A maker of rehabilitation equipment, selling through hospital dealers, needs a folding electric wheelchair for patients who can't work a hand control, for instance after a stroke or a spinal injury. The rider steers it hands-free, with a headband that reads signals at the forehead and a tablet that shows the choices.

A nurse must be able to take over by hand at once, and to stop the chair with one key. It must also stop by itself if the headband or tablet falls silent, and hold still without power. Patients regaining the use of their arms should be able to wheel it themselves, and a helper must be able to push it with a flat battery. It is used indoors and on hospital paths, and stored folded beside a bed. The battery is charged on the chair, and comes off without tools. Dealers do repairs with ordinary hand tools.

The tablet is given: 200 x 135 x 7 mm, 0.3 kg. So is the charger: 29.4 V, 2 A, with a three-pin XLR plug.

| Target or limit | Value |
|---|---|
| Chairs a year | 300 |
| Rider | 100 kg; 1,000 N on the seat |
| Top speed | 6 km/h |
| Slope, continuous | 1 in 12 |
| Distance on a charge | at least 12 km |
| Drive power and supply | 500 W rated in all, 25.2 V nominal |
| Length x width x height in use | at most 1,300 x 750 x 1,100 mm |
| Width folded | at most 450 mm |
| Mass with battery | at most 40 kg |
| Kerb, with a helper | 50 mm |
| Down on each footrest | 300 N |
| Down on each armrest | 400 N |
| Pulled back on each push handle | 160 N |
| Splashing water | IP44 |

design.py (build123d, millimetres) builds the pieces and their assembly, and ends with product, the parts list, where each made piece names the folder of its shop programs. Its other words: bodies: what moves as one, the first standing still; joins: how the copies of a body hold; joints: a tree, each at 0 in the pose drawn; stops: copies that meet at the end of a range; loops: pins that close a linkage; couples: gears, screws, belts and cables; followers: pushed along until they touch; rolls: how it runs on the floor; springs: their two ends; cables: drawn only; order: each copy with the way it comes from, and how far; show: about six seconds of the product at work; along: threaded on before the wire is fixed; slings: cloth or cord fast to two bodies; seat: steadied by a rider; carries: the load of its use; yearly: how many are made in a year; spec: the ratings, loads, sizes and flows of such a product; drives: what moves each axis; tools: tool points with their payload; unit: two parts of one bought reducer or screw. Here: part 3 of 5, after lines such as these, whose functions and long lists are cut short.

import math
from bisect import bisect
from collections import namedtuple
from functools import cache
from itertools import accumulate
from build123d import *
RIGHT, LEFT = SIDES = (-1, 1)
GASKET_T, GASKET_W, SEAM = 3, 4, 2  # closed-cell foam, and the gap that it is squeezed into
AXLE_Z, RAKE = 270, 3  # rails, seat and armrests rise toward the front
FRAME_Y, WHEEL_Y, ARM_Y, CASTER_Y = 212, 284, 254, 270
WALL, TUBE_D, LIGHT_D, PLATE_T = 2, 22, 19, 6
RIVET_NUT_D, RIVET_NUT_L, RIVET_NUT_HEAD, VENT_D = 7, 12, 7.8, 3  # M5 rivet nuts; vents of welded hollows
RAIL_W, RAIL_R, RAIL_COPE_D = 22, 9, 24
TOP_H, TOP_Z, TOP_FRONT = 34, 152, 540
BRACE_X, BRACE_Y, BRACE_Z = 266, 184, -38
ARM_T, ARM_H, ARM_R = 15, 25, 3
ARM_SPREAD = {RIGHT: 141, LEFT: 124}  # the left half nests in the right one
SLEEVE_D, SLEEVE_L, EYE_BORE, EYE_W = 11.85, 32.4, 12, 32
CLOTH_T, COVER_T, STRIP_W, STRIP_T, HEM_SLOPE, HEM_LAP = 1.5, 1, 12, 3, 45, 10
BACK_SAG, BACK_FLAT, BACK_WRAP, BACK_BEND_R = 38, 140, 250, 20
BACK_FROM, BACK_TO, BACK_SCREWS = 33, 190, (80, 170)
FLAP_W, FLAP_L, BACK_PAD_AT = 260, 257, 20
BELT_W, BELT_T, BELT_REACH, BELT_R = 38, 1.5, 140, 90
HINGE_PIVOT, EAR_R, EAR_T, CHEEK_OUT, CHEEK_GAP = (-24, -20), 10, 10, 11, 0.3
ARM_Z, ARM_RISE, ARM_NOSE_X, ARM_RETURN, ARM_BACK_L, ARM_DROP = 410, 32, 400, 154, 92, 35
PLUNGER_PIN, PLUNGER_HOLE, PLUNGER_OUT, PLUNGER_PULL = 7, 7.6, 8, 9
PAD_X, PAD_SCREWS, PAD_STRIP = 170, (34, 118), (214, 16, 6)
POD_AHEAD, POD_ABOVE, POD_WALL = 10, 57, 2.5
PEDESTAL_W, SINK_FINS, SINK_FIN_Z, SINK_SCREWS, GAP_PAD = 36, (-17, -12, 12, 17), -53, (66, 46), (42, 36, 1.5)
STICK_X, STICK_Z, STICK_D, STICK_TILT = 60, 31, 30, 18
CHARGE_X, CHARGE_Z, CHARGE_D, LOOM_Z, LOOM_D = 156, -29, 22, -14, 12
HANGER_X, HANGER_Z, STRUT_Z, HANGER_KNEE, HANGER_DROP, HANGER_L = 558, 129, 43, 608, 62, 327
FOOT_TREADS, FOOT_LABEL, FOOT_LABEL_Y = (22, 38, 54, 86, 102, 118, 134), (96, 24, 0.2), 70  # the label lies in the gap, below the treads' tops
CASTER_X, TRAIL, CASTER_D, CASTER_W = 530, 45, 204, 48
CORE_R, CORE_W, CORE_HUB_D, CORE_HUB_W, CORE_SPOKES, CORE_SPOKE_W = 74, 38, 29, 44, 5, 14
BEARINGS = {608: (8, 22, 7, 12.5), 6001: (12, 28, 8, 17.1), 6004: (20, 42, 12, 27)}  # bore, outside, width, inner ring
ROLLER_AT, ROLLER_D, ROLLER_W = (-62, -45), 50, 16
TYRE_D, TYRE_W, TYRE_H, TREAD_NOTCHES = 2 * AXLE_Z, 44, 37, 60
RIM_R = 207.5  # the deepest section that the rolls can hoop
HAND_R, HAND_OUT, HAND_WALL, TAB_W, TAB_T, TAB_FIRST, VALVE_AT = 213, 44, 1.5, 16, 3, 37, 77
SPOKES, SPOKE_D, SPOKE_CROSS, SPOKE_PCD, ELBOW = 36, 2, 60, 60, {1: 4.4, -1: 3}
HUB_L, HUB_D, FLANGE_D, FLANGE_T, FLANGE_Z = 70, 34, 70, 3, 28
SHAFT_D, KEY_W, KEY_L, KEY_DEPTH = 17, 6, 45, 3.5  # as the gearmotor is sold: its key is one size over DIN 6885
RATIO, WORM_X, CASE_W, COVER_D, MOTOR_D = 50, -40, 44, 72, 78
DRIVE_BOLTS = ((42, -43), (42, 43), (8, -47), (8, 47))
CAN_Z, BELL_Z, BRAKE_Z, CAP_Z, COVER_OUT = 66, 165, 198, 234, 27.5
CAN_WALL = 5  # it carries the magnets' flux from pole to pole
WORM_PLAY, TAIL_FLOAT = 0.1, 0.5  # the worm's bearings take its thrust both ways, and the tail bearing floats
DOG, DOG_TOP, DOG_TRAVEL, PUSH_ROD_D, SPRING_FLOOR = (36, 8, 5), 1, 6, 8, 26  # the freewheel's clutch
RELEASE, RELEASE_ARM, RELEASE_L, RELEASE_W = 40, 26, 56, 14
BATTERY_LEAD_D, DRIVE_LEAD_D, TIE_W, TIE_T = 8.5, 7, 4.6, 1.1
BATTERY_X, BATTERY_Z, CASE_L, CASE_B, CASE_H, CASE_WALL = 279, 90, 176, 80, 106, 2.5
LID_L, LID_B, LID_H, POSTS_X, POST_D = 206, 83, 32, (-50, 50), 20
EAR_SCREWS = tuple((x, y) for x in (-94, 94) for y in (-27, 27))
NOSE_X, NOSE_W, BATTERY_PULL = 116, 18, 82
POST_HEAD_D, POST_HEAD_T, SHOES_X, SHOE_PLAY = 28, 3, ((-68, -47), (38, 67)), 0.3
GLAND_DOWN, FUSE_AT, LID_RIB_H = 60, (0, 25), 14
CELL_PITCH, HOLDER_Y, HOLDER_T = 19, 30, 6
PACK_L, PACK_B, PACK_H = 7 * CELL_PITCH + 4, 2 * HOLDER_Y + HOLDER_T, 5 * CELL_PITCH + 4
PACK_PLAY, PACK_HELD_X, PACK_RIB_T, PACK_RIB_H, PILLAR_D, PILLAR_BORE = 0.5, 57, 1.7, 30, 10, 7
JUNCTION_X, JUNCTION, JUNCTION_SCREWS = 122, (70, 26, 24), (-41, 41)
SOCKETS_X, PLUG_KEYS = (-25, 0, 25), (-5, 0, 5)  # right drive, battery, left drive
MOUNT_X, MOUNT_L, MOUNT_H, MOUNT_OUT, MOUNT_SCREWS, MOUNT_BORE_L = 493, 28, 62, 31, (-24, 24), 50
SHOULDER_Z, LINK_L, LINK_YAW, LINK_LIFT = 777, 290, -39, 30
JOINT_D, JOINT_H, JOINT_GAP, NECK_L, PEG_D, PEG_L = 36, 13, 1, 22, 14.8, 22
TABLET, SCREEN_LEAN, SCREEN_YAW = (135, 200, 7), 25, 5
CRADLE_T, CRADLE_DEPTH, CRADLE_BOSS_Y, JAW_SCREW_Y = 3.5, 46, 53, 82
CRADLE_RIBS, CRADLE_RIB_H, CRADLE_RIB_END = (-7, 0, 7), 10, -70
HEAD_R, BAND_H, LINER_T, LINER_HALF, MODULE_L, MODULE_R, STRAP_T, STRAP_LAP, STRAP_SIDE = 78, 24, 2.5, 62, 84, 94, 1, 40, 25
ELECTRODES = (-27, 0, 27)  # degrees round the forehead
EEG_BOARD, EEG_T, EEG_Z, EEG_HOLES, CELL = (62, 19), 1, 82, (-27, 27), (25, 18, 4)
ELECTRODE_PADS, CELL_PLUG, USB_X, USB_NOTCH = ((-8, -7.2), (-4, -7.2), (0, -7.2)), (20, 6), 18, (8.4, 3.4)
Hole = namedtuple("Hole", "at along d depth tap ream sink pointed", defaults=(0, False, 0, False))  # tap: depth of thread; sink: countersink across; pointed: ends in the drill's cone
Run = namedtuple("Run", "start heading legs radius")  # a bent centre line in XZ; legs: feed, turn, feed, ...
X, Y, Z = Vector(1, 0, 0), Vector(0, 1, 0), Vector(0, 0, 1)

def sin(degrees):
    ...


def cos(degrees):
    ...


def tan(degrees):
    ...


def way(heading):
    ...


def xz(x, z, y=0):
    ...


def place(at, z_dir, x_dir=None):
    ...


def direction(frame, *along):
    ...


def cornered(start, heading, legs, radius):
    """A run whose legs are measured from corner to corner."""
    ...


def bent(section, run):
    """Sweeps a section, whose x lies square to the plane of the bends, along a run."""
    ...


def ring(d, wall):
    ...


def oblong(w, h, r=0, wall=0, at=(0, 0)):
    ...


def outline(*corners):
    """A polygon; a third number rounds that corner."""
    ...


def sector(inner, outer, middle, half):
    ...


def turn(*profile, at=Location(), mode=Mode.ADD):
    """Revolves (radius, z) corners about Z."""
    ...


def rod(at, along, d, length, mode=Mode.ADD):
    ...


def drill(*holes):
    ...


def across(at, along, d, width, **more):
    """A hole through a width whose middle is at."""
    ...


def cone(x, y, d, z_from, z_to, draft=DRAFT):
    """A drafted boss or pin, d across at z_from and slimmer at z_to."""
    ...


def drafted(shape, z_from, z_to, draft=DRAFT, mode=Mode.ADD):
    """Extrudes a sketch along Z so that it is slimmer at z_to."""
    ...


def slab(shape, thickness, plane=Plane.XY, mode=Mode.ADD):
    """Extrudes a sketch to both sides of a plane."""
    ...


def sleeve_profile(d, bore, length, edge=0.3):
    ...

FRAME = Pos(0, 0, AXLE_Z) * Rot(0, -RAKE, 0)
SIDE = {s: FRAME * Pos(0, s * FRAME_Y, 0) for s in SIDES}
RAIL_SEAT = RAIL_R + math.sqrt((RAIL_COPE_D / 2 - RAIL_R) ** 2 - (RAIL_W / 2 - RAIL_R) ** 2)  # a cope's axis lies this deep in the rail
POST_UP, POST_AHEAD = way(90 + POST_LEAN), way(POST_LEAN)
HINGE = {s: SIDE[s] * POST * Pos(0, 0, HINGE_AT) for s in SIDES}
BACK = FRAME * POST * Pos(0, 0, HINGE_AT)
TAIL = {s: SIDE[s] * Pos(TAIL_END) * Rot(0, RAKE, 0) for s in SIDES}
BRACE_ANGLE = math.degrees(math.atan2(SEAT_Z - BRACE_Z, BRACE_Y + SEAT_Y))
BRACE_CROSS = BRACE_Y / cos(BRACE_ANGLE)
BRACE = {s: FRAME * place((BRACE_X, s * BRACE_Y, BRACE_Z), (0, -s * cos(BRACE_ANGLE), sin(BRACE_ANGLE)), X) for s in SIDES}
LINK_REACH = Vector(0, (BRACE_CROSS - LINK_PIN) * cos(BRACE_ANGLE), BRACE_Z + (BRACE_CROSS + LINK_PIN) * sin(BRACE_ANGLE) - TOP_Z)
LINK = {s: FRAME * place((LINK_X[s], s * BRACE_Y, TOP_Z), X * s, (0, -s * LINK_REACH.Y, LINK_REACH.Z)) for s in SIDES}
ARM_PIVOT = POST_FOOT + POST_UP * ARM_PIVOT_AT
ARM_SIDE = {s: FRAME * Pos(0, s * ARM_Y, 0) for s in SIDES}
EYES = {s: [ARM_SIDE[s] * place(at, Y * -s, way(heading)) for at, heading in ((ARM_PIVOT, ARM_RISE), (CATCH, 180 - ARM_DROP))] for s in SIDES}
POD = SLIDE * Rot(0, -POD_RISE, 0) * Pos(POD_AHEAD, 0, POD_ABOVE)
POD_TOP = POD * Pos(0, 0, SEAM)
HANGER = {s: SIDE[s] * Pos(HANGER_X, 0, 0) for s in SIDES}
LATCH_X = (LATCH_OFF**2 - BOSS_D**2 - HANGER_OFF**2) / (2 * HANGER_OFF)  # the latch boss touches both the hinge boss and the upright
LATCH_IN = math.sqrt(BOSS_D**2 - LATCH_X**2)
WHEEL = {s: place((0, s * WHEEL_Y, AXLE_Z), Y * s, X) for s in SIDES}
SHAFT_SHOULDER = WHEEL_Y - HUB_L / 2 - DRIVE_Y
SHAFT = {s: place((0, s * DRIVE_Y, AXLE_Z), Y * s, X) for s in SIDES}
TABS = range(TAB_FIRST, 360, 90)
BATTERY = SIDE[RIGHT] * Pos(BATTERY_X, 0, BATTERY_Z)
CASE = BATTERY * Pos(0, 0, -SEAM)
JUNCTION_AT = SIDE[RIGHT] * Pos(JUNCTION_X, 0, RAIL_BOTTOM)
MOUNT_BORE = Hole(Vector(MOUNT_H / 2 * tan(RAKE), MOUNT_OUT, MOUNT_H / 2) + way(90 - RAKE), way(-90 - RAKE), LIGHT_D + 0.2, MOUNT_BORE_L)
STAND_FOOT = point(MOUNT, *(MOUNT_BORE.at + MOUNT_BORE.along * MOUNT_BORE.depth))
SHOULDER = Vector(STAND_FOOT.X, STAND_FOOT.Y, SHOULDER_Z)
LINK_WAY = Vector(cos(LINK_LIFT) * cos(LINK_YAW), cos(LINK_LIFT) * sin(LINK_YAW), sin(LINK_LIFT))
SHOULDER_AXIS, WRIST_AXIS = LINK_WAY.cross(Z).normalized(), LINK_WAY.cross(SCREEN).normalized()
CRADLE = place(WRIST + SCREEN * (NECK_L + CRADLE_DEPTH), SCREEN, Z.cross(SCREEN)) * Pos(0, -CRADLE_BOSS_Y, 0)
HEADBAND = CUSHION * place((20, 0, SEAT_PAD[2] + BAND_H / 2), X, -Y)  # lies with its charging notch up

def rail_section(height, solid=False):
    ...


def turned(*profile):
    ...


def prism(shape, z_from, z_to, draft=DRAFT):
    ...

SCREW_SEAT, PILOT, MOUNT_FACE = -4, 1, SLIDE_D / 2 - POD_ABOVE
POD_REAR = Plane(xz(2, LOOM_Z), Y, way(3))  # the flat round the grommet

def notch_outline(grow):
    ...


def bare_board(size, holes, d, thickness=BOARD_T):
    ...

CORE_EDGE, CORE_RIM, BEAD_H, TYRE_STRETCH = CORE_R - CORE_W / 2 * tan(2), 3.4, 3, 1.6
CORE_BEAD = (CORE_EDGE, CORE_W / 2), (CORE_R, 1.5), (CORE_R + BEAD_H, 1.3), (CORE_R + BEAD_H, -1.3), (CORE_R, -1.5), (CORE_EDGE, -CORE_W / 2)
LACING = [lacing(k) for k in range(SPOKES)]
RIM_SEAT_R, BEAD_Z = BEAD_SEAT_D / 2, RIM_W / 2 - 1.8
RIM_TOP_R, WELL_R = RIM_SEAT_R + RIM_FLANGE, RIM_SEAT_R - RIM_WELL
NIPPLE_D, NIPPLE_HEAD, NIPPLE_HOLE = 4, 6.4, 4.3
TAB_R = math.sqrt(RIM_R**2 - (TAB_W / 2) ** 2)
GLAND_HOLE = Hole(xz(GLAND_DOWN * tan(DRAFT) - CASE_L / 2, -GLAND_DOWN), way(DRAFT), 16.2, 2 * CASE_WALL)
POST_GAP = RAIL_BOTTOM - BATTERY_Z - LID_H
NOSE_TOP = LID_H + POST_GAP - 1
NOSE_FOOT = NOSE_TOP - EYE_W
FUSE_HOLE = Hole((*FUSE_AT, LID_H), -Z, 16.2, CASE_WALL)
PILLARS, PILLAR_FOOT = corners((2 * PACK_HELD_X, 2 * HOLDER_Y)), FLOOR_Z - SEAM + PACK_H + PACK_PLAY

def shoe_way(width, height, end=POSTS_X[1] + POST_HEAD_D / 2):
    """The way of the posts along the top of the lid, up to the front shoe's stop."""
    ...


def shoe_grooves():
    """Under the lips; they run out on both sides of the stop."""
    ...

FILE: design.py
@cache
def nose_room():
    """Room for the catch's body and its knob."""
    with BuildPart() as room:
        slab(outline((LID_L / 2, 0), (NOSE_X + NOSE_W, 0), (NOSE_X + NOSE_W - 1, NOSE_FOOT), (LID_L / 2 + 0.4, NOSE_FOOT)), 2 * NOSE_W, Plane.XZ)
        add(cone(NOSE_X, 0, EYE_BORE + 0.65, NOSE_FOOT, NOSE_TOP, 0.55))
        drafted(oblong(4.2, NOSE_W - 2 * CASE_WALL - 1, 1, at=(LID_L / 2 + 2.6, 0)), NOSE_FOOT, NOSE_TOP - CASE_WALL)
    return room.part


@cache
def make_battery_lid():
    """Two shoes slide onto the heads of the posts; the nose holds the catch, whose pin enters the top rail."""
    ceiling, root = LID_H - CASE_WALL, LID_L / 2 - 2
    with BuildPart() as lid:
        drafted(oblong(LID_L, LID_B, 10), 0, LID_H, 2)
        fillet(lid.faces().sort_by(Axis.Z)[-1].edges(), 5)
        drafted(outline((root, -NOSE_W / 2), (NOSE_X + NOSE_W / 2, -NOSE_W / 2, 8), (NOSE_X + NOSE_W / 2, NOSE_W / 2, 8), (root, NOSE_W / 2)), 0, NOSE_TOP, 0.6)
        for rear, front in SHOES_X:
            drafted(oblong(front - rear, POST_HEAD_D + 7, 1, at=((rear + front) / 2, 0)), LID_H, LID_H + 2 * POST_HEAD_T + SHOE_PLAY)
        add([nose_room(), *shoe_grooves().solids(), shoe_way(POST_D, 2 * POST_HEAD_T)], mode=Mode.SUBTRACT)
        with BuildPart(mode=Mode.SUBTRACT) as room:
            drafted(oblong(LID_L - 2 * CASE_WALL, LID_B - 2 * CASE_WALL, 10 - CASE_WALL), 0, ceiling, 2)
            fillet(room.faces().sort_by(Axis.Z)[-1].edges(), 5 - CASE_WALL)
        add([cone(x, y, 7.6, ceiling + 1, -SEAM - PILOT, 0.6) for x, y in EAR_SCREWS])
        for ends in SHOES_X:  # a rib under each shoe ties it to both walls
            drafted(oblong(1.9, LID_B - 4.5, at=(sum(ends) / 2, 0)), ceiling + 0.3, LID_H - LID_RIB_H, 0.6)
        add([cone(x, y, PILLAR_D, ceiling + 1, PILLAR_FOOT, 0.6) for x, y in PILLARS])  # they keep the cell pack down
        add([cone(x, y, PILLAR_BORE, PILLAR_FOOT, ceiling, 0.6) for x, y in PILLARS], mode=Mode.SUBTRACT)
        add([cone(x, y, 2.9, -SEAM - PILOT, ceiling - 2, 0.5) for x, y in EAR_SCREWS], mode=Mode.SUBTRACT)
        drill(FUSE_HOLE)
    return lid.part


POST_L = POST_GAP - SHOE_PLAY + 4
BATTERY_POST = *sleeve_profile(POST_HEAD_D, 0, POST_HEAD_T, 0.6)[:5], (POST_D / 2, POST_HEAD_T), (POST_D / 2, POST_L), (0, POST_L)
POST_COPE = across(Z * (POST_GAP - SHOE_PLAY + RAIL_SEAT), X, RAIL_COPE_D, 2 * POST_D)
POST_HOLE = Hole(Z * 0, Z, 6, POST_GAP, POST_GAP - SHOE_PLAY)


@cache
def make_battery_post():
    with BuildPart() as post:
        turn(*BATTERY_POST)
        drill(POST_HOLE, POST_COPE)
    return post.part


# ---------------------------------------------------------------- tablet arm

JAW_GAP, JAW_BACK, JAW_OUT = 1, 17, MOUNT_OUT + 18
JAW_WALL = JAW_OUT - MOUNT_OUT - MOUNT_BORE.d / 2
MOUNT_KNOB = Hole((10 * tan(RAKE), JAW_OUT, 10), -Y, 6, JAW_WALL + 1, JAW_WALL)
OUTER_JAW_HOLES = [MOUNT_BORE, MOUNT_KNOB, *(Hole((0, JAW_GAP, z), Y, 6, 17, 14) for z in MOUNT_SCREWS)]
INNER_JAW_HOLES = [Hole((0, -JAW_BACK, z), Y, 6.6, JAW_BACK - JAW_GAP) for z in MOUNT_SCREWS]


def jaw_outline(far):
    """Half of the clamp round the left top rail."""
    near, half = math.copysign(JAW_GAP, far), MOUNT_H / 2
    with BuildSketch() as shape:
        add(outline((near, -half), (far, -half, 2 if far < 0 else 8), (far, half, 2), (near, half)))
        add(rail_section(TOP_H, solid=True), mode=Mode.SUBTRACT)
    return shape.sketch


def rail_jaw(far, holes):
    with BuildPart() as jaw:
        slab(jaw_outline(far), MOUNT_L, Plane.YZ)
        drill(*holes)
    return jaw.part


@cache
def make_outer_jaw():
    return rail_jaw(JAW_OUT, OUTER_JAW_HOLES)


@cache
def make_inner_jaw():
    return rail_jaw(-JAW_BACK, INNER_JAW_HOLES)


PEG_SCREW = NECK_L + PEG_L / 2
STAND_L = SHOULDER_Z - NECK_L - STAND_FOOT.Z
STAND = place(STAND_FOOT, Z, SHOULDER_AXIS)
TABLET_LINK = place(SHOULDER, LINK_WAY, -SHOULDER_AXIS)


def peg_hole(z, out, d=LIGHT_D):
    return Hole(Z * z + out * (d / 2), -out, 4.3, 5)


STAND_HOLES = [peg_hole(STAND_L - PEG_L / 2, X)]
TABLET_LINK_HOLES = [peg_hole(PEG_SCREW, X), peg_hole(LINK_L - PEG_SCREW, direction(TABLET_LINK.inverse(), *WRIST_AXIS))]


@cache
def make_tablet_post():
    with BuildPart() as tube:
        extrude(ring(LIGHT_D, WALL), STAND_L)
        drill(*STAND_HOLES)
    return tube.part


@cache
def make_tablet_link():
    with BuildPart() as tube:
        extrude(Plane.XY.offset(NECK_L) * ring(LIGHT_D, WALL), LINK_L - 2 * NECK_L)
        drill(*TABLET_LINK_HOLES)
    return tube.part


NUT_RECESS, NUT_FLATS = 4, 10.3
KNUCKLE_HOLES = [Hole(Z * (JOINT_H - NUT_RECESS), -Z, 6.2, JOINT_H), across(X * PEG_SCREW, -Z, 4, PEG_D, tap=PEG_D)]


@cache
def tablet_knuckle_casting():
    """Half of a lap joint; the hexagon holds the knob's nut."""
    r, end = JOINT_D / 2, NECK_L + PEG_L
    with BuildPart() as casting:
        rod(X * 8, X, LIGHT_D, NECK_L - 8)
        rod(Z * (JOINT_GAP / 2), -Z, JOINT_D + 2, LIGHT_D, Mode.SUBTRACT)
        turn((0, JOINT_GAP / 2), (r, JOINT_GAP / 2), (r, JOINT_H, 4), (0, JOINT_H))
        turn((0, NECK_L), (PEG_D / 2, NECK_L), (PEG_D / 2, end - 1), (PEG_D / 2 - 1, end), (0, end), at=place((0, 0, 0), X, Y))
        with BuildSketch(Plane.XY.offset(JOINT_H)):
            RegularPolygon(NUT_FLATS / 2, 6, major_radius=False)
        extrude(amount=-NUT_RECESS, mode=Mode.SUBTRACT)
    return casting.part


@cache
def make_tablet_knuckle():
    with BuildPart() as knuckle:
        add(tablet_knuckle_casting())
        drill(*KNUCKLE_HOLES)
    return knuckle.part


FRICTION_WASHER = (6.4 / 2, -JOINT_GAP / 2), (JOINT_D / 2 - 1, -JOINT_GAP / 2), (JOINT_D / 2 - 1, JOINT_GAP / 2), (6.4 / 2, JOINT_GAP / 2)


@cache
def make_friction_washer():
    return turned(*FRICTION_WASHER)


CRADLE_BOSS_D, JAW_BOSS, HOOKS_X, HOOK = 22, 8, (-48, 48), (22, 4)
CRADLE_OUT = direction(CRADLE.inverse(), *-WRIST_AXIS)
CRADLE_HOLE = Hole(Vector(0, CRADLE_BOSS_Y, PEG_L / 2 - CRADLE_DEPTH) + CRADLE_OUT * (CRADLE_BOSS_D / 2), -CRADLE_OUT, 4.3, 6)
CRADLE_INSERT = Hole((0, JAW_SCREW_Y, -JAW_BOSS), Z, 5, JAW_BOSS)


def hook_windows():
    """Each hook is moulded through a window under it."""
    return [prism(oblong(HOOK[0] + 2, HOOK[1] + 2, at=(x, -TABLET[1] / 2 + HOOK[1] / 2 + 0.6)), -CRADLE_T, TABLET[2] + 0.2) for x in HOOKS_X]


def cradle_bore():
    return cone(0, CRADLE_BOSS_Y, PEG_D + 0.4 + 2 * CRADLE_DEPTH * tan(0.6), 0, -CRADLE_DEPTH, 0.6)


@cache
def cradle_moulding():
    """The tablet's back lies on z = 0, its lower edge in the trough."""
    w, h, lip = TABLET[0] / 2 + 0.2, TABLET[1] / 2, TABLET[2] + 2.7
    with BuildPart() as cradle:
        half = (w + 3.5, -h - 3.5, 7), (w + 3.5, -h + 28, 6), (26, -h + 44, 20), (22, h - 6, 10)
        drafted(outline(*half, *((-x, y, r) for x, y, r in half[::-1])), 0, -CRADLE_T)
        trough = (w + 3, -h - 3, 6.5), (w + 3, -h + 20), (w - 0.1, -h + 20), (w - 0.1, -h + 0.1, 3.5)
        drafted(outline(*trough, *((-x, *rest) for x, *rest in trough[::-1])), 0, lip)
        add(hook_windows(), mode=Mode.SUBTRACT)
        for x in HOOKS_X:
            extrude(Plane.XY.offset(TABLET[2] + 0.2) * oblong(HOOK[0], HOOK[1] + 1, at=(x, -h + HOOK[1] / 2 - 0.5)), 2.5)
        add([cone(0, CRADLE_BOSS_Y, CRADLE_BOSS_D + 2 * (CRADLE_DEPTH - CRADLE_T - PEG_L / 2) * tan(0.6), -CRADLE_T, -CRADLE_DEPTH, 0.6), cone(0, JAW_SCREW_Y, 11, -CRADLE_T, -JAW_BOSS)])
        for x in CRADLE_RIBS:
            drafted(oblong(2.2, CRADLE_BOSS_Y - CRADLE_RIB_END, at=(x, (CRADLE_BOSS_Y + CRADLE_RIB_END) / 2)), -CRADLE_T, -CRADLE_T - CRADLE_RIB_H)
        add(cradle_bore(), mode=Mode.SUBTRACT)
        drill(CRADLE_INSERT)
    return cradle.part


@cache
def make_cradle():
    with BuildPart() as cradle:
        add(cradle_moulding())
        drill(CRADLE_HOLE)
    return cradle.part


JAW_W, JAW_T = 40, 3
JAW_HOLE = Hole((0, JAW_SCREW_Y, -JAW_BOSS - JAW_T), Z, 4.5, JAW_T)


@cache
def jaw_section():
    top, front, low = TABLET[1] / 2, TABLET[2] + 0.2, JAW_SCREW_Y - 10
    return outline((low, -JAW_BOSS), (top, -JAW_BOSS, 0.6), (top, front, 0.6), (top - 5, front), (top - 5, front + 2.4, 1), (top + JAW_T, front + 2.4, 3), (top + JAW_T, -JAW_BOSS - JAW_T, 3), (low, -JAW_BOSS - JAW_T, 1))


@cache
def make_top_jaw():
    with BuildPart() as jaw:
        slab(jaw_section(), JAW_W, Plane.YZ)
        drill(JAW_HOLE)
    return jaw.part


# ---------------------------------------------------------------- headband

LINER_R, MODULE_WALL = HEAD_R + LINER_T, 1.6
ELECTRODE_STEM, BAND_SCREW_Z = 3, 78
ELECTRODE_HOLES = [Hole(way(90 - angle) * (HEAD_R - 1), way(90 - angle), ELECTRODE_STEM, LINER_T + 2, ream=True) for angle in ELECTRODES]


def head_round(r):
    return Solid.make_cylinder(r, 4 * BAND_H, Plane(Y * (-2 * BAND_H), -Z, Y))


def liner_screw_holes():
    return [cone(x, 0, 4.8, HEAD_R - 7, BAND_SCREW_Z) + cone(x, 0, 2.5, BAND_SCREW_Z, EEG_Z, 0.6) for x in EEG_HOLES]


@cache
def liner_moulding():
    with BuildPart() as liner:
        drafted(oblong(2 * LINER_HALF, BAND_H, 3), LINER_R + 1, HEAD_R / 2, 0.6)
        add(head_round(LINER_R), mode=Mode.INTERSECT)
        add([cone(x, 0, 7.4, HEAD_R - 7, EEG_Z) for x in EEG_HOLES])
        add([head_round(HEAD_R), *liner_screw_holes()], mode=Mode.SUBTRACT)
    return liner.part


@cache
def make_headband_liner():
    with BuildPart() as liner:
        add(liner_moulding())
        drill(*ELECTRODE_HOLES)
    return liner.part


CELL_CEILING, MODULE_FOOT = MODULE_R - 3, HEAD_R - 12


@cache
def module_room():
    """Inside the cover, with the notch for a Micro-USB B plug."""
    with BuildPart() as room:
        drafted(oblong(MODULE_L - 2 * MODULE_WALL, BAND_H - 2 * MODULE_WALL, 7 - MODULE_WALL), MODULE_FOOT, CELL_CEILING, 0.6)
        add(head_round(MODULE_R - MODULE_WALL), mode=Mode.INTERSECT)
        add([cone(x, 0, 5, MODULE_R, EEG_Z + EEG_T) for x in EEG_HOLES], mode=Mode.SUBTRACT)
        add([cone(x, 0, 1.8, EEG_Z + EEG_T, BAND_SCREW_Z + 10.1, 0.6) for x in EEG_HOLES])
        drafted(oblong(USB_NOTCH[0] + 0.7, 4 * MODULE_WALL, at=(USB_X, -BAND_H / 2)), MODULE_FOOT, EEG_Z + EEG_T + USB_NOTCH[1])
    return room.part


@cache
def make_headband_cover():
    with BuildPart() as cover:
        drafted(oblong(MODULE_L, BAND_H, 7), MODULE_FOOT, MODULE_R + 1, 0.6)
        add(head_round(MODULE_R), mode=Mode.INTERSECT)
        fillet(cover.faces().sort_by(Axis.Z)[-1].edges(), 2)
        add([module_room(), head_round(LINER_R)], mode=Mode.SUBTRACT)
    return cover.part


@cache
def make_charge_bung():
    """Fills the charging notch; its tail is glued to the cover beside the notch, and bends."""
    with BuildPart() as bung:
        slab(sector(LINER_R + 0.05, MODULE_R - 3, 75.5, 7.5), 2.5, Plane.XZ.offset(BAND_H / 2 - 0.25))
        add(make_headband_cover(), mode=Mode.SUBTRACT)
    return bung.part


ELECTRODE = (0, -2), (4.5, -2), (6, -0.9), (6, -0.25), (ELECTRODE_STEM / 2 + 0.015, -0.25), (ELECTRODE_STEM / 2 + 0.015, 3.2), (ELECTRODE_STEM / 2 - 0.3, 3.6), (0, 3.6)


@cache
def make_electrode():
    """Gold-plated; its knurled stem is pressed in warm, and takes the wire."""
    return turned(*ELECTRODE)


@cache
def make_headband_board():
    return bare_board(EEG_BOARD, [(x, 0) for x in EEG_HOLES], 2.4, EEG_T)


STRAP_R = LINER_R + STRAP_T / 2
STRAP = Run(way(90 - STRAP_LAP) * STRAP_R, -STRAP_LAP, [0, STRAP_LAP - 90, STRAP_SIDE, -180, STRAP_SIDE, STRAP_LAP - 90], STRAP_R)


@cache
def make_headband_strap():
    with BuildPart() as strap:
        bent(oblong(BAND_H - 2, STRAP_T), STRAP)
    return strap.part


# ---------------------------------------------------------------- bought parts

HEADS = {  # across, high, key
    "ISO4762": {6: (10, 6, 5), 8: (13, 8, 6)},
    "ISO7380": {4: (7.6, 2.2, 2.5), 5: (9.5, 2.75, 3), 6: (10.5, 3.3, 4), 8: (14, 4.4, 5)},
    "TAPPING": {2.2: (4.2, 1.83, 0), 2.9: (5.5, 2.41, 0), 3.5: (6.6, 2.9, 0)},
}
HEXAGONS = {5: (8, 4.7, 6.2, 3.5), 6: (10, 5.2, 7, 4), 8: (13, 6.8, 9.2, 5.3), 10: (16, 8.4, 11.4, 6.4), 12: (18, 10.8, 14.4, 7.5)}  # flats, nut, locknut, bolt head
WASHERS = {5: (5.3, 10, 1), 6: (6.4, 12, 1.6), 8: (8.4, 16, 1.6), 12: (13, 24, 2.5)}


def hexagon(flats, z_from, z_to, mode=Mode.ADD):
    with BuildSketch(Plane.XY.offset(z_from)) as shape:
        RegularPolygon(flats / 2, 6, major_radius=False)
    extrude(shape.sketch, z_to - z_from, mode=mode)


@cache
def screw(standard, d, length):
    with BuildPart() as piece:
        tip = (0.1 * d, 0.8 * d) if standard == "TAPPING" else (0.4 * d, 0.1 * d)
        turn((0, -length), (tip[0], -length), (d / 2, tip[1] - length), (d / 2, 0), (0, 0))
        if standard == "ISO4017":
            hexagon(HEXAGONS[d][0], 0, HEXAGONS[d][3])
        else:
            across_head, high, key = HEADS[standard][d]
            r = across_head / 2
            crown = {"ISO4762": ((r, 0.9 * high), (0.9 * r, high)), "ISO7380": ((r, 0.15 * high), (0.9 * r, 0.4 * high), (0.43 * r, high)), "TAPPING": ((r, 0.58 * high), (0.67 * r, high))}
            turn((0, 0), (r, 0), *crown[standard], (0, high))
            if key:
                hexagon(key, high, 0.45 * high, Mode.SUBTRACT)
            else:
                for size in ((d, 0.2 * d), (0.2 * d, d)):
                    extrude(Plane.XY.offset(high) * oblong(*size), -0.55 * high, mode=Mode.SUBTRACT)
    return piece.part


@cache
def nut(standard, d):
    flats, high, locked, _ = HEXAGONS[d]
    with BuildPart() as piece:
        hexagon(flats, 0, high)
        if standard == "ISO7040":
            turn((0, high), (0.47 * flats, high), (0.4 * flats, locked), (0, locked))
        drill(Hole((0, 0, 0), Z, d, locked))
    return piece.part


@cache
def washer(bore, outside, thickness):
    return turned((bore / 2, 0), (outside / 2, 0), (outside / 2, thickness), (bore / 2, thickness))


@cache
def lip_seal(shaft, outside, width):
    """Radial shaft seal; its lip is drawn into the shaft by its preload."""
    r, case = shaft / 2, outside / 2
    return turned((case, 0), (case, width), (r + 0.8, width), (r - 0.4, 1), (r + 0.3, 0.3), (r + 1.2, 0.3), (r + 2, width - 1.2), (case - 1, width - 1.2), (case - 1, 0))


@cache
def insert(d, length):
    return turned((d / 2, -length), (d / 2 + 0.5, -length), (d / 2 + 0.5, 0), (d / 2, 0))


@cache
def bearing(number, inner):
    bore, outside, width, shoulder = BEARINGS[number]
    return washer(bore, shoulder, width) if inner else turned(*sleeve_profile(outside, shoulder + 0.6, width))


FINS, FIN_GRIP, FIN_ROOT, FIN_T = (-2, -4.5, -7), 0.04, 0.7, 0.5  # a plug's fins stand 0.5 further out when free, and are drawn as fitted

def finned(r):
    """The outside of a stem for a hole of this radius, downward from z = 0."""
    root, tip = r - FIN_ROOT, r + FIN_GRIP
    return (root, 0), *(corner for z in FINS for corner in ((root, z), (tip, z), (tip, z - FIN_T), (root, z - 2 * FIN_T))), (root, FINS[-1] - 2)


@cache
def tube_plug(d, wall=WALL):
    *stem, (root, end) = finned(d / 2 - wall)
    return turned((0, 2), (d / 2, 2, 1.2), (d / 2, 0), *stem, (root, end), (root - 1.2, end), (root - 1.2, 0), (0, 0))


@cache
def make_rail_plug():
    bore = lambda grow, wall: oblong(RAIL_W - 2 * (WALL - grow), TOP_H - 2 * (WALL - grow), RAIL_R - WALL + grow, wall)
    with BuildPart() as plug:
        extrude(rail_section(TOP_H, solid=True), 4)
        fillet(plug.faces().sort_by(Axis.Z)[-1].edges(), 2.5)
        extrude(bore(-FIN_ROOT, 1.2), FINS[-1] - 2)
        for z in FINS:
            extrude(Plane.XY.offset(z) * bore(FIN_GRIP, 1.5), -FIN_T)
    return plug.part


@cache
def make_rivet_nut():
    r, head = RIVET_NUT_D / 2, RIVET_NUT_HEAD / 2
    return turned((2.5, -RIVET_NUT_L), (r, -RIVET_NUT_L), (r, r - head), (head, 0), (2.7, 0), (2.7, -5), (2.5, -5))


@cache
def make_footplate_label():
    with BuildPart() as label:
        extrude(oblong(*FOOT_LABEL[:2], 3), FOOT_LABEL[2])
    return label.part


@cache
def make_gap_pad():
    with BuildPart() as pad:
        extrude(oblong(*GAP_PAD[:2]), GAP_PAD[2])
    return pad.part


def belt(rounds, grow):
    """The face inside a band that is drawn round circles (x, y, r), listed anticlockwise."""
    straights = []
    for (x0, y0, r0), (x1, y1, r1) in zip(rounds, rounds[1:] + rounds[:1]):
        out = X.rotate(Axis.Z, math.degrees(math.atan2(y1 - y0, x1 - x0) - math.acos((r0 - r1) / math.hypot(x1 - x0, y1 - y0))))
        straights.append(Edge.make_line(Vector(x0, y0) + out * (r0 + grow), Vector(x1, y1) + out * (r1 + grow)))
    return Face(Wire([edge for a, b in zip(straights, straights[1:] + straights[:1]) for edge in (a, Edge.make_tangent_arc(a @ 1, a % 1, b @ 0))]))


@cache
def cable_tie(*rounds):
    """The first circle is the cable."""
    x, _, r = rounds[0]
    with BuildPart() as tie:
        slab(belt(rounds, TIE_T), TIE_W)
        slab(oblong(4, 6, 0.6, at=(x + r + 2.2, 0)), TIE_W + 2)
        slab(belt(rounds, 0), TIE_W, mode=Mode.SUBTRACT)
    return tie.part


ARM_TIE_OUT, POST_TIE_OUT, BRACE_TIE_OUT = (LIGHT_D + LOOM_D) / 2, (TUBE_D + LOOM_D) / 2, (ARM_T + DRIVE_LEAD_D) / 2
ARM_TIE = (ARM_TIE_OUT, 0, LOOM_D / 2), (0, 0, LIGHT_D / 2)
POST_TIE = (POST_TIE_OUT, 0, LOOM_D / 2), (0, 0, TUBE_D / 2)
BRACE_TIE = (BRACE_TIE_OUT, 0, DRIVE_LEAD_D / 2), *((i * (ARM_T / 2 - ARM_R), j * (ARM_H / 2 - ARM_R), ARM_R) for i, j in ((1, 1), (-1, 1), (-1, -1), (1, -1)))


BELT_END_T, BELT_Y = 2, FRAME_Y - (TUBE_D + BELT_T) / 2


@cache
def make_lap_belt():
    with BuildPart() as webbing:
        bent(oblong(BELT_W, BELT_T), cornered(xz(20, -BELT_Y), 0, [BELT_REACH - 20, 90, 2 * BELT_Y, 90, BELT_REACH - 20], BELT_R))
    with BuildPart() as lap_belt:
        add(Rot(90, 0, 0) * webbing.part)
        for s in SIDES:
            slab(outline((-9, -9, 6), (22, -BELT_W / 2), (22, BELT_W / 2), (-9, 9, 6)), BELT_END_T, Plane.XZ.offset(s * (FRAME_Y - (TUBE_D + BELT_END_T) / 2)))
        slab(oblong(12, 64, 4, at=(BELT_REACH, 0)), BELT_W + 1)
        drill(across((0, 0, 0), Y, 5.3, 2 * FRAME_Y))
    return lap_belt.part


@cache
def star_knob(d, stud, thread=6):
    """The stud points to -z."""
    with BuildPart() as knob:
        with BuildSketch(Plane.XY.offset(5)):
            Circle(d / 2)
            with PolarLocations(0.62 * d, 6):
                Circle(0.2 * d, mode=Mode.SUBTRACT)
        extrude(amount=0.3 * d)
        rod((0, 0, 0), Z, 2.6 * thread, 5)
        rod((0, 0, 0), -Z, thread, stud)
    return knob.part


@cache
def make_plunger_body():
    r, chamber = PLUNGER_PIN / 2 + 0.05, 4.8
    return turned((r, -EYE_W), (EYE_BORE / 2 - 0.5, -EYE_W), (EYE_BORE / 2 - 0.03, 1 - EYE_W), (EYE_BORE / 2 - 0.03, 0), (8, 0), (8, 1.5), (r, 1.5), (r, -8), (chamber, -8), (chamber, -29), (r, -29))


@cache
def make_plunger_pin():
    r, tip = PLUNGER_PIN / 2, -EYE_W - PLUNGER_OUT
    return turned((0, tip), (r - 1, tip), (r, tip + 1), (r, -29), (4.7, -29), (4.7, -8 - PLUNGER_PULL), (r, -8 - PLUNGER_PULL), (r, 2), (4.5, 2), (4.5, 5), (7, 6), (7, 9.5, 2), (0, 9.5))


TYRE_R, CASING = (TYRE_D - TYRE_H) / 2, 3.2


def tyre_section(inset, foot, half):
    """The crown, set in from the tread, and a neck that reaches down to this radius."""
    with BuildSketch() as shape:
        with Locations((TYRE_R, 0)):
            Ellipse(TYRE_H / 2 - inset, TYRE_W / 2 - inset)
        add(outline((foot, -half), (TYRE_R, -half), (TYRE_R, half), (foot, half)))
    return shape.sketch


@cache
def make_tyre():
    notch = outline((AXLE_Z - 3.5, 7), (AXLE_Z + 1, 7), (AXLE_Z + 1, TYRE_W / 2), (AXLE_Z - 9, TYRE_W / 2))
    with BuildPart() as notches:
        for s in SIDES:
            slab(notch, 5, Plane((0, 0, 0), X, Y * s))
    with BuildPart() as tyre:
        with BuildSketch(Plane.XZ):
            add(tyre_section(0, RIM_SEAT_R, BEAD_Z))
            add(tyre_section(CASING, RIM_SEAT_R, BEAD_Z - CASING), mode=Mode.SUBTRACT)
            with Locations(*((TYRE_R + TYRE_H / 2 * cos(a), TYRE_W / 2 * sin(a)) for a in (-42, -12, 12, 42))):
                Circle(1.2, mode=Mode.SUBTRACT)
        revolve(axis=Axis.Z)
        with PolarLocations(0, TREAD_NOTCHES, 180 / TREAD_NOTCHES):
            add(notches.part, mode=Mode.SUBTRACT)
    return tyre.part


TAPE_R, TAPE_T, TAPE_W = WELL_R + 0.05, 0.75, 14


@cache
def make_rim_tape():
    """Lies over the ports in the rim's well."""
    with BuildPart() as tape:
        slab(ring(2 * (TAPE_R + TAPE_T), TAPE_T), TAPE_W)
        drill(across(X.rotate(Axis.Z, VALVE_AT) * TAPE_R, X.rotate(Axis.Z, VALVE_AT), 8.5, 4 * TAPE_T))
    return tape.part


@cache
def make_inner_tube():
    out, bed = X.rotate(Axis.Z, VALVE_AT), TAPE_R + TAPE_T
    with BuildPart() as tube:
        with BuildSketch(Plane.XZ):
            for inset, mode in ((0, Mode.ADD), (1, Mode.SUBTRACT)):
                add(tyre_section(CASING + inset, bed + inset, TAPE_W / 2 - inset), mode=mode)
        revolve(axis=Axis.Z)
        rod(out * (bed + 0.5), -out, 8, bed - RIM_R + 14)
        drill(Hole(out * TYRE_R, -out, 3, TYRE_R - RIM_R + 14))
    return tube.part


def spoke_run(outer):
    spoke = next(s for s in LACING if s.outer == outer)
    rise = math.degrees(math.asin(spoke.along.dot(spoke.elbow)))
    return cornered(Z * (-FLANGE_T / 2), 90, [FLANGE_T / 2 + ELBOW[outer], rise - 90, (spoke.seat - spoke.hub - spoke.elbow * ELBOW[outer]).length + 2], 1.5)


@cache
def make_spoke(outer):
    with BuildPart() as spoke:
        bent(ring(SPOKE_D, SPOKE_D), spoke_run(outer))
        rod(Z * (-FLANGE_T / 2), -Z, 3.9, 1.1)
    return spoke.part


@cache
def make_nipple():
    rise = (NIPPLE_HEAD - NIPPLE_D) / 2
    return turned((SPOKE_D / 2, -11), (NIPPLE_D / 2, -11), (NIPPLE_D / 2, 0), (NIPPLE_HEAD / 2, rise), (NIPPLE_HEAD / 2 - 0.6, 2.8), (SPOKE_D / 2, 2.8))


@cache
def make_caster_tyre():
    r, half = CASTER_D / 2, CASTER_W / 2
    wall = [(CORE_EDGE - TYRE_STRETCH, half - 3), (CORE_R + 6, half), (CORE_R + 7.5, half - 0.8), (CORE_R + 9, half), (r, half, 18)]
    return turned(*((x - TYRE_STRETCH, z) for x, z in CORE_BEAD[::-1]), *wall, *((x, -z, *rest) for x, z, *rest in wall[::-1]))


WORM_BEARINGS, OUTPUT_BEARING, TAIL_BEARING = (-46, 44), 10, BRAKE_Z - 8 - TAIL_FLOAT
BRUSH_Z = BELL_Z + 11


@cache
def make_gear_case():
    with BuildPart() as case:
        slab(outline((-58, -50, 10), (49, -50, 6), (49, 50, 6), (-58, 50, 4)), 32, Plane.XZ)
        rod(xz(WORM_X, -52), Z, 38, 104)
        turn((0, 50), (24, 50), (MOTOR_D / 2, 56), (MOTOR_D / 2, 58), (0, 58), at=Pos(WORM_X, 0, 0))
        rod(Y * -20, Y, COVER_D + 2, 40)
        for x, z in DRIVE_BOLTS:
            rod(xz(x, z, -CASE_W / 2), Y, 14, CASE_W)
            slab(outline((0, 2), (x, z + 2), (x, z - 2), (0, -2)), 39, Plane.XZ)
        drill(
            across((0, 0, 0), Y, 64, 2 * CASE_W), Hole(xz(WORM_X, WORM_BEARINGS[0]), Z, BEARINGS[6001][1], 110), Hole(xz(WORM_X, WORM_BEARINGS[0] - 1), Z, 20, 2),
            *(across(xz(x, z), Y, 6.5, CASE_W) for x, z in DRIVE_BOLTS),
        )
    return case.part


@cache
def make_gear_cover():
    with BuildPart() as cover:
        turn((21, OUTPUT_BEARING), (24, OUTPUT_BEARING), (24, 16), (32, 16), (32, 20), (COVER_D / 2, 20), (COVER_D / 2, 23), (26, 23), (24, COVER_OUT), (15, COVER_OUT), (15, 22), (21, 22))
        for spot in PolarLocations(31, 4, 45).local_locations:
            rod(spot.position + Z * 23, Z, 8, 3.5)
            drill(Hole(spot.position + Z * 26.5, -Z, 3.5, 2))
    return cover.part


SHAFT_END = SHAFT_SHOULDER + HUB_L - 2
KEY_Z = SHAFT_SHOULDER + 10 + KEY_L / 2


def key_section(offset):
    with BuildSketch(Plane(xz(SHAFT_D / 2 - KEY_DEPTH, KEY_Z), Z, X)) as shape:
        SlotOverall(KEY_L, KEY_W - offset)
    return shape.sketch


@cache
def make_output_shaft():
    """17 mm seat with a 6 mm key, and an M10 end; bored and slotted for the clutch."""
    r = SHAFT_D / 2 - 0.015
    with BuildPart() as shaft:
        turn((0, -22), (10, -22), (10, -OUTPUT_BEARING), (12, -OUTPUT_BEARING), (12, OUTPUT_BEARING), (10, OUTPUT_BEARING), (10, SHAFT_SHOULDER), (r, SHAFT_SHOULDER), (r, SHAFT_END - 1), (r - 1, SHAFT_END), (5, SHAFT_END), (5, SHAFT_END + 17), (4, SHAFT_END + 18), (0, SHAFT_END + 18))
        extrude(key_section(0), KEY_W, mode=Mode.SUBTRACT)
        rod(Z * SPRING_FLOOR, -Z, PUSH_ROD_D + 0.1, CASE_W + SPRING_FLOOR, Mode.SUBTRACT)
        extrude(Plane.XY.offset(DOG_TOP - DOG[2]) * oblong(DOG[0], DOG[1] + 0.2), DOG[2] + DOG_TRAVEL, mode=Mode.SUBTRACT)
    return shaft.part


@cache
def make_key():
    with BuildPart() as key:
        extrude(key_section(0.02), KEY_W)
    return key.part


@cache
def make_worm_wheel():
    """Runs loose on the output shaft. The dog lies in one of its three slots, or turns freely in the recess over them."""
    bore, recess = 12.03, DOG[0] / 2 + 1.5
    with BuildPart() as wheel:
        turn((bore, -9.8), (13.4, -9.8), (13.4, -8), (31, -8), (31, -6), (30.4, -2), (30.4, 2), (31, 6), (31, 8), (24, 8), (24, 9.8), (recess, 9.8), (recess, DOG_TOP), (bore, DOG_TOP))
        for angle in (0, 60, 120):
            extrude(Pos(0, 0, DOG_TOP) * Rot(0, 0, angle) * oblong(DOG[0] + 1, DOG[1] + 0.1), -DOG[2] - 0.2, mode=Mode.SUBTRACT)
    return wheel.part


CLUTCH_FACE = COVER_OUT + 2
RAMP_LOW = CLUTCH_FACE + 0.6
RAMP_HIGH, RELEASE_OUT = RAMP_LOW + DOG_TRAVEL - 0.3, RAMP_LOW + DOG_TRAVEL + 2


@cache
def make_clutch_dog():
    """The dog and its push rod, which stands out of the gear case's inboard side."""
    with BuildPart() as dog:
        extrude(Plane.XY.offset(DOG_TOP) * oblong(*DOG[:2]), -DOG[2])
        turn((0, -RAMP_HIGH), (PUSH_ROD_D / 2, -RAMP_HIGH, 3), (PUSH_ROD_D / 2, DOG_TOP - DOG[2]), (0, DOG_TOP - DOG[2]))
    return dog.part


@cache
def make_clutch_cap():
    """Closes the inboard cover round the push rod, and carries the lever's stud and its two stops; z points inboard."""
    bore, pivot = PUSH_ROD_D / 2 + 0.05, X * -RELEASE_ARM
    with BuildPart() as cap:
        turn((bore, COVER_OUT - 4), (15, COVER_OUT - 4), (15, COVER_OUT), (24, COVER_OUT), (24, CLUTCH_FACE), (bore, CLUTCH_FACE))
        extrude(Plane.XY.offset(COVER_OUT) * oblong(20, 40, 5, at=(pivot.X, 0)), CLUTCH_FACE - COVER_OUT)
        for s in SIDES:
            rod(pivot + Vector(-12, -s * (RELEASE_W / 2 + 2.5), CLUTCH_FACE).rotate(Axis.Z, s * RELEASE), Z, 5, 6)
        turn((0, CLUTCH_FACE), (5, CLUTCH_FACE), (5, RAMP_LOW - 0.1), (3, RAMP_LOW - 0.1), (3, RELEASE_OUT - 2), (5, RELEASE_OUT - 2), (5, RELEASE_OUT), (0, RELEASE_OUT), at=Pos(pivot))
    return cap.part


@cache
def make_release_lever():
    """Level, the wheel is driven. Turned up or down, a ramp presses the push rod in and a flat keeps it there."""
    with BuildPart() as lever:
        with BuildSketch(Plane.XY.offset(RAMP_LOW)):
            add(sector(4, RELEASE_ARM + 6, 0, RELEASE + 10))
            SlotCenterPoint((-RELEASE_L / 2, 0), (0, 0), RELEASE_W)
        extrude(amount=RELEASE_OUT - RAMP_LOW)
        slab(outline((-14, RAMP_LOW), (14, RAMP_LOW), (2, RAMP_HIGH), (-2, RAMP_HIGH)), 20, Plane.YZ.offset(RELEASE_ARM), Mode.SUBTRACT)
        drill(Hole(Z * RELEASE_OUT, -Z, 10.4, 2.05), Hole(Z * RAMP_LOW, Z, 6.1, DOG_TRAVEL))
    return lever.part


@cache
def make_worm_shaft():
    low, high = WORM_BEARINGS[0], WORM_BEARINGS[1]
    ridges = [(r, z + dz) for z in range(-20, 20, 4) for r, dz in ((7.5, 0.4), (8.75, 1.4), (8.75, 2.6), (7.5, 3.6))]
    return turned((0, low), (6, low), (6, low + 8), (7.5, low + 8), *ridges, (7.5, high), (6, high), (6, TAIL_BEARING), (4, TAIL_BEARING), (4, BRAKE_Z + 26), (0, BRAKE_Z + 26))


@cache
def make_armature():
    with BuildPart() as armature:
        turn((6, 74), (20, 74, 5), (23, 86), (28, 86), (28, 146), (23, 146), (20, 159, 5), (6, 159))
        for spot in PolarLocations(27, 12).local_locations:
            extrude(Pos(0, 0, 86) * spot * oblong(5, 2.5), 60, mode=Mode.SUBTRACT)
    return armature.part


@cache
def make_magnet():
    with BuildPart() as magnet:
        extrude(Plane.XY.offset(83) * sector(28.6, MOTOR_D / 2 - CAN_WALL, 0, 68), 66)
    return magnet.part


@cache
def make_front_bell():
    """Its collar enters the gear case, and backs the outer ring of the upper worm bearing."""
    r, spigot = MOTOR_D / 2, MOTOR_D / 2 - CAN_WALL
    collar, foot = BEARINGS[6001][1] / 2, WORM_BEARINGS[1] + BEARINGS[6001][2] + WORM_PLAY
    return turned((11, foot), (collar, foot), (collar, 58), (r, 58), (r, CAN_Z), (spigot, CAN_Z), (spigot, CAN_Z + 2), (spigot - 3, CAN_Z + 2), (spigot - 3, 63), (11, 63))


LEAD_Z = BELL_Z + 14


@cache
def make_rear_bell():
    r, seat_end = MOTOR_D / 2, TAIL_BEARING + BEARINGS[608][2] + TAIL_FLOAT
    with BuildPart() as bell:
        turn((r - 3, BELL_Z), (r, BELL_Z), (r, BRAKE_Z), (7, BRAKE_Z), (7, seat_end), (11, seat_end), (11, TAIL_BEARING - 1), (15, TAIL_BEARING - 1), (15, BRAKE_Z - 5), (r - 3, BRAKE_Z - 5))
        for s in SIDES:
            rod(xz(s * 14, BRUSH_Z), X * s, 15, r - 12)
            extrude(Plane(xz(s * 14, BRUSH_Z), Y, X * s) * oblong(7, 10), 16, mode=Mode.SUBTRACT)
    return bell.part


@cache
def make_brush():
    with BuildPart() as brush:
        extrude(Plane(xz(12.1, BRUSH_Z), Y, X) * oblong(7, 10), 17.9)
    return brush.part


@cache
def make_brake_body():
    """Coil, spring and pressure plate below the disc, end plate above it."""
    with BuildPart() as brake:
        turn((7, BRAKE_Z), (31, BRAKE_Z), (31, BRAKE_Z + 16), (26, BRAKE_Z + 16), (26, BRAKE_Z + 16.4), (31, BRAKE_Z + 16.4), (31, BRAKE_Z + 20), (7, BRAKE_Z + 20))
        turn((9, BRAKE_Z + 24.4), (31, BRAKE_Z + 24.4), (31, BRAKE_Z + 27.4), (9, BRAKE_Z + 27.4))
        for spot in PolarLocations(27.5, 3).local_locations:
            rod(spot.position + Z * (BRAKE_Z + 20), Z, 5, 10)
    return brake.part


@cache
def make_brake_cap():
    r = MOTOR_D / 2 - 2
    return turned((r - 2, BRAKE_Z), (r, BRAKE_Z), (r - 0.5, CAP_Z, 5), (0, CAP_Z), (0, CAP_Z - 2), (r - 2.5, CAP_Z - 2, 3))


@cache
def make_cell_pack():
    """Seven groups of five 18650 cells between two holders, with the protection board on top."""
    with BuildPart() as pack:
        for s in SIDES:
            slab(oblong(PACK_L, PACK_H, 4, at=(0, PACK_H / 2)), HOLDER_T, Plane.XZ.offset(s * HOLDER_Y))
        with BuildSketch(Plane.XZ):
            with Locations((0, PACK_H / 2)), GridLocations(CELL_PITCH, CELL_PITCH, 7, 5):
                Circle(9.1)
        extrude(amount=30, both=True)
        extrude(Plane.XY.offset(PACK_H) * oblong(100, 64), 8)
    return pack.part


@cache
def make_gland():
    with BuildPart() as gland:
        turn((0, -8), (8, -8), (8, 3.5), (7.6, 3.5), (7.6, 5.5), (10.6, 5.5), (10.6, 19), (7.6, 25), (0, 25))
        hexagon(19, 0, 3.5)
        drill(Hole(Z * 25, -Z, BATTERY_LEAD_D, 33))
    return gland.part


@cache
def make_fuse_holder():
    return turned((0, -22), (8, -22), (8, 0), (10.5, 0), (10.5, 3), (8.5, 3), (8.5, 11, 2), (0, 11))


@cache
def ring_nut(d):
    with BuildPart() as piece:
        hexagon(d + 5, 0, 3)
        drill(Hole((0, 0, 0), Z, d, 3))
    return piece.part


PLUG = (15, 20, 26)


@cache
def make_junction():
    """The moulded end of the loom, with a socket for the battery and for each drive. A rib in each admits only its own plug, and a barb takes the latch."""
    length, width, height = JUNCTION
    with BuildPart() as block:
        extrude(oblong(length, width, 4), -height)
        extrude(oblong(length + 26, 14, 6), -3)
        for x, key in zip(SOCKETS_X, PLUG_KEYS):
            extrude(Plane.XY.offset(-height) * Pos(x, 0) * plug_section(key), 12, mode=Mode.SUBTRACT)
            slab(outline((-width / 2, 2 - height), (-width / 2, 6 - height), (-width / 2 - 1.2, 6 - height)), 6, Plane.YZ.offset(x))
        drill(*(Hole(X * x, -Z, 5.5, 3) for x in JUNCTION_SCREWS))
    return block.part


def plug_section(key):
    w, h = PLUG[0] / 2 - 1.5, PLUG[1] / 2 - 1.5
    return outline((-w, -h), (w, -h), (w, key - 1.2), (w - 2.5, key - 1.2), (w - 2.5, key + 1.2), (w, key + 1.2), (w, h), (-w, h))


@cache
def make_plug(key):
    """Pressing the tail of its latch lifts the hook."""
    side = -JUNCTION[1] / 2
    with BuildPart() as plug:
        extrude(plug_section(key), 12)
        loft([oblong(*PLUG[:2], 3), Plane.XY.offset(-PLUG[2]) * oblong(10, 11, 3)])
        slab(outline((0, -1), *((side - out, z) for out, z in ((1.4, -1), (1.4, 6.1), (0.1, 6.1), (1.4, 9), (3, 9), (3, -13), (1.4, -13), (1.4, -3))), (0, -3)), 7, Plane.YZ)
    return plug.part


@cache
def make_grommet():
    """Moulded onto the loom, so that it takes the cable's pull; it drops into the base's notch, and the seam's gasket lies on its flat top."""
    with BuildPart() as grommet:
        for grow, start, end in ((2.5, -2, 0), (0, 0, POD_WALL), (2, POD_WALL, POD_WALL + 2)):
            extrude(POD_REAR.offset(start) * notch_outline(grow), end - start)
        turn((0, -8), (LOOM_D / 2 + 1.5, -8), (LOOM_D / 2 + 3, -2), (0, -2), at=Location(POD_REAR))
        split(bisect_by=Plane.XY, keep=Keep.BOTTOM)
        drill(across(POD_REAR.origin, POD_REAR.z_dir, LOOM_D, 20))
    return grommet.part


@cache
def make_stick_base():
    """Hall sensor unit with its boot; the stick's ball lies at the origin."""
    r = STICK_D / 2
    with BuildPart() as base:
        turn((0, -24), (r, -24), (r, 0), (19, 0), (19, 3, 1), (17, 4), (17.5, 8, 2), (13.5, 10), (13.5, 13, 1.5), (9, 16), (0, 16))
        add(Solid.make_sphere(7.05), mode=Mode.SUBTRACT)
        turn((0, 0), (3 / cos(STICK_TILT), 0), (3 / cos(STICK_TILT) + 17 * tan(STICK_TILT), 17), (0, 17), mode=Mode.SUBTRACT)
    return base.part


@cache
def make_stick():
    with BuildPart() as stick:
        add(Solid.make_sphere(7))
        turn((0, 0), (3, 0), (3, 22), (5.5, 23), (6, 32), (11, 50, 3), (7, 56, 5), (0, 56))
    return stick.part


@cache
def make_charge_socket():
    """XLR, three pins."""
    with BuildPart() as socket:
        turn((0, -20), (CHARGE_D / 2, -20), (CHARGE_D / 2, 0), (14, 0), (14, 2.5, 1), (9.6, 2.5), (9.6, -12), (8, -12), (8, 1.5), (0, 1.5))
        drill(*(Hole(spot.position + Z * 1.5, -Z, 2.5, 10) for spot in PolarLocations(4, 3).local_locations))
    return socket.part


@cache
def make_tablet():
    with BuildPart() as tablet:
        extrude(oblong(*TABLET[:2], 12), TABLET[2] - 0.6)
        fillet(tablet.faces().sort_by(Axis.Z)[0].edges(), 2)
    return tablet.part


@cache
def make_screen():
    with BuildPart() as glass:
        extrude(Plane.XY.offset(TABLET[2]) * oblong(TABLET[0] - 2, TABLET[1] - 2, 11), -0.6)
    return glass.part


@cache
def make_pouch_cell():
    with BuildPart() as cell:
        extrude(oblong(*CELL[:2], 1.5), -CELL[2])
    return cell.part


@cache
def make_strap_slider():
    with BuildPart() as slider:
        slab(oblong(STRAP_T + 3, BAND_H, 1), 6)
        slab(oblong(STRAP_T, BAND_H - 2), 6, mode=Mode.SUBTRACT)
    return slider.part


# ---------------------------------------------------------------- assembly

def both(places):
    """Places on the right side, then on the left."""
    return [spot for s in SIDES for spot in (lambda found: found if isinstance(found, list) else [found])(places(s))]


def up(frame, z):
    return frame * Pos(0, 0, z)


def down(frame, z):
    return frame * place(Z * z, -Z, X)


CROSSINGS = [FRAME * place(xz(BRACE_X + e * sum(ARM_SPREAD.values()) / 2, BRACE_Z + BRACE_CROSS * sin(BRACE_ANGLE)), X * e, Z) for e in SIDES]
BRACE_ENDS = {s: [BRACE[s] * place((0, 0, 0), X * e) for e in SIDES] for s in SIDES}
LINK_ENDS = {s: [LINK[s], LINK[s] * place(X * LINK_REACH.length, -Z, X)] for s in SIDES}
ARM_AXLE = {s: SIDE[s] * place(ARM_PIVOT, Y * s, POST_UP) for s in SIDES}
BACK_AXLE = {s: HINGE[s] * place(xz(*HINGE_PIVOT), Y * s, X) for s in SIDES}
BOSSES = {s: [HANGER[s] * Pos(0, 0, z) for z in (HANGER_Z, STRUT_Z)] for s in SIDES}
PLUNGERS = {s: [down(EYES[s][1], -EYE_W / 2), HANGER[s] * Pos(LATCH_X, -s * LATCH_IN, STRUT_Z + EYE_W / 2)] for s in SIDES}
RELEASE_PIVOT = {s: down(SHAFT[s], 0) * Pos(-RELEASE_ARM, 0, 0) for s in SIDES}
ROLLER = {s: TAIL[s] * place(xz(*ROLLER_AT), Y * s, X) for s in SIDES}
PAD = {s: ARM_SIDE[s] * Pos(PAD_X, 0, ARM_Z) for s in SIDES}
TAB_PLACES = {s: [WHEEL[s] * Rot(0, 0, angle) * place(X * TAB_R, -X, Z) for angle in TABS] for s in SIDES}
BACK_CUSHION = BACK * place(xz(CLOTH_T / 2 - BACK_SAG, BACK_PAD_AT), X, Z)
SCREW_SPOTS = {s: [HINGE[s] * place(xz(TUBE_D / 2 + CLOTH_T, z), X) for z in BACK_SCREWS] for s in SIDES}
STICK = POD_TOP * Pos(STICK_X, 0, STICK_Z)
CHARGER = POD * place(xz(CHARGE_X, CHARGE_Z), -Z, X)
BATTERY_CATCH, GLAND = down(BATTERY * Pos(NOSE_X, 0, 0), NOSE_FOOT), CASE * place(GLAND_HOLE.at, -GLAND_HOLE.along, Y)
PLUGS = [JUNCTION_AT * Pos(x, 0, -JUNCTION[2]) for x in SOCKETS_X]
ELECTRODE_PLACES = [HEADBAND * place(way(90 - angle) * HEAD_R, way(90 - angle)) for angle in ELECTRODES]
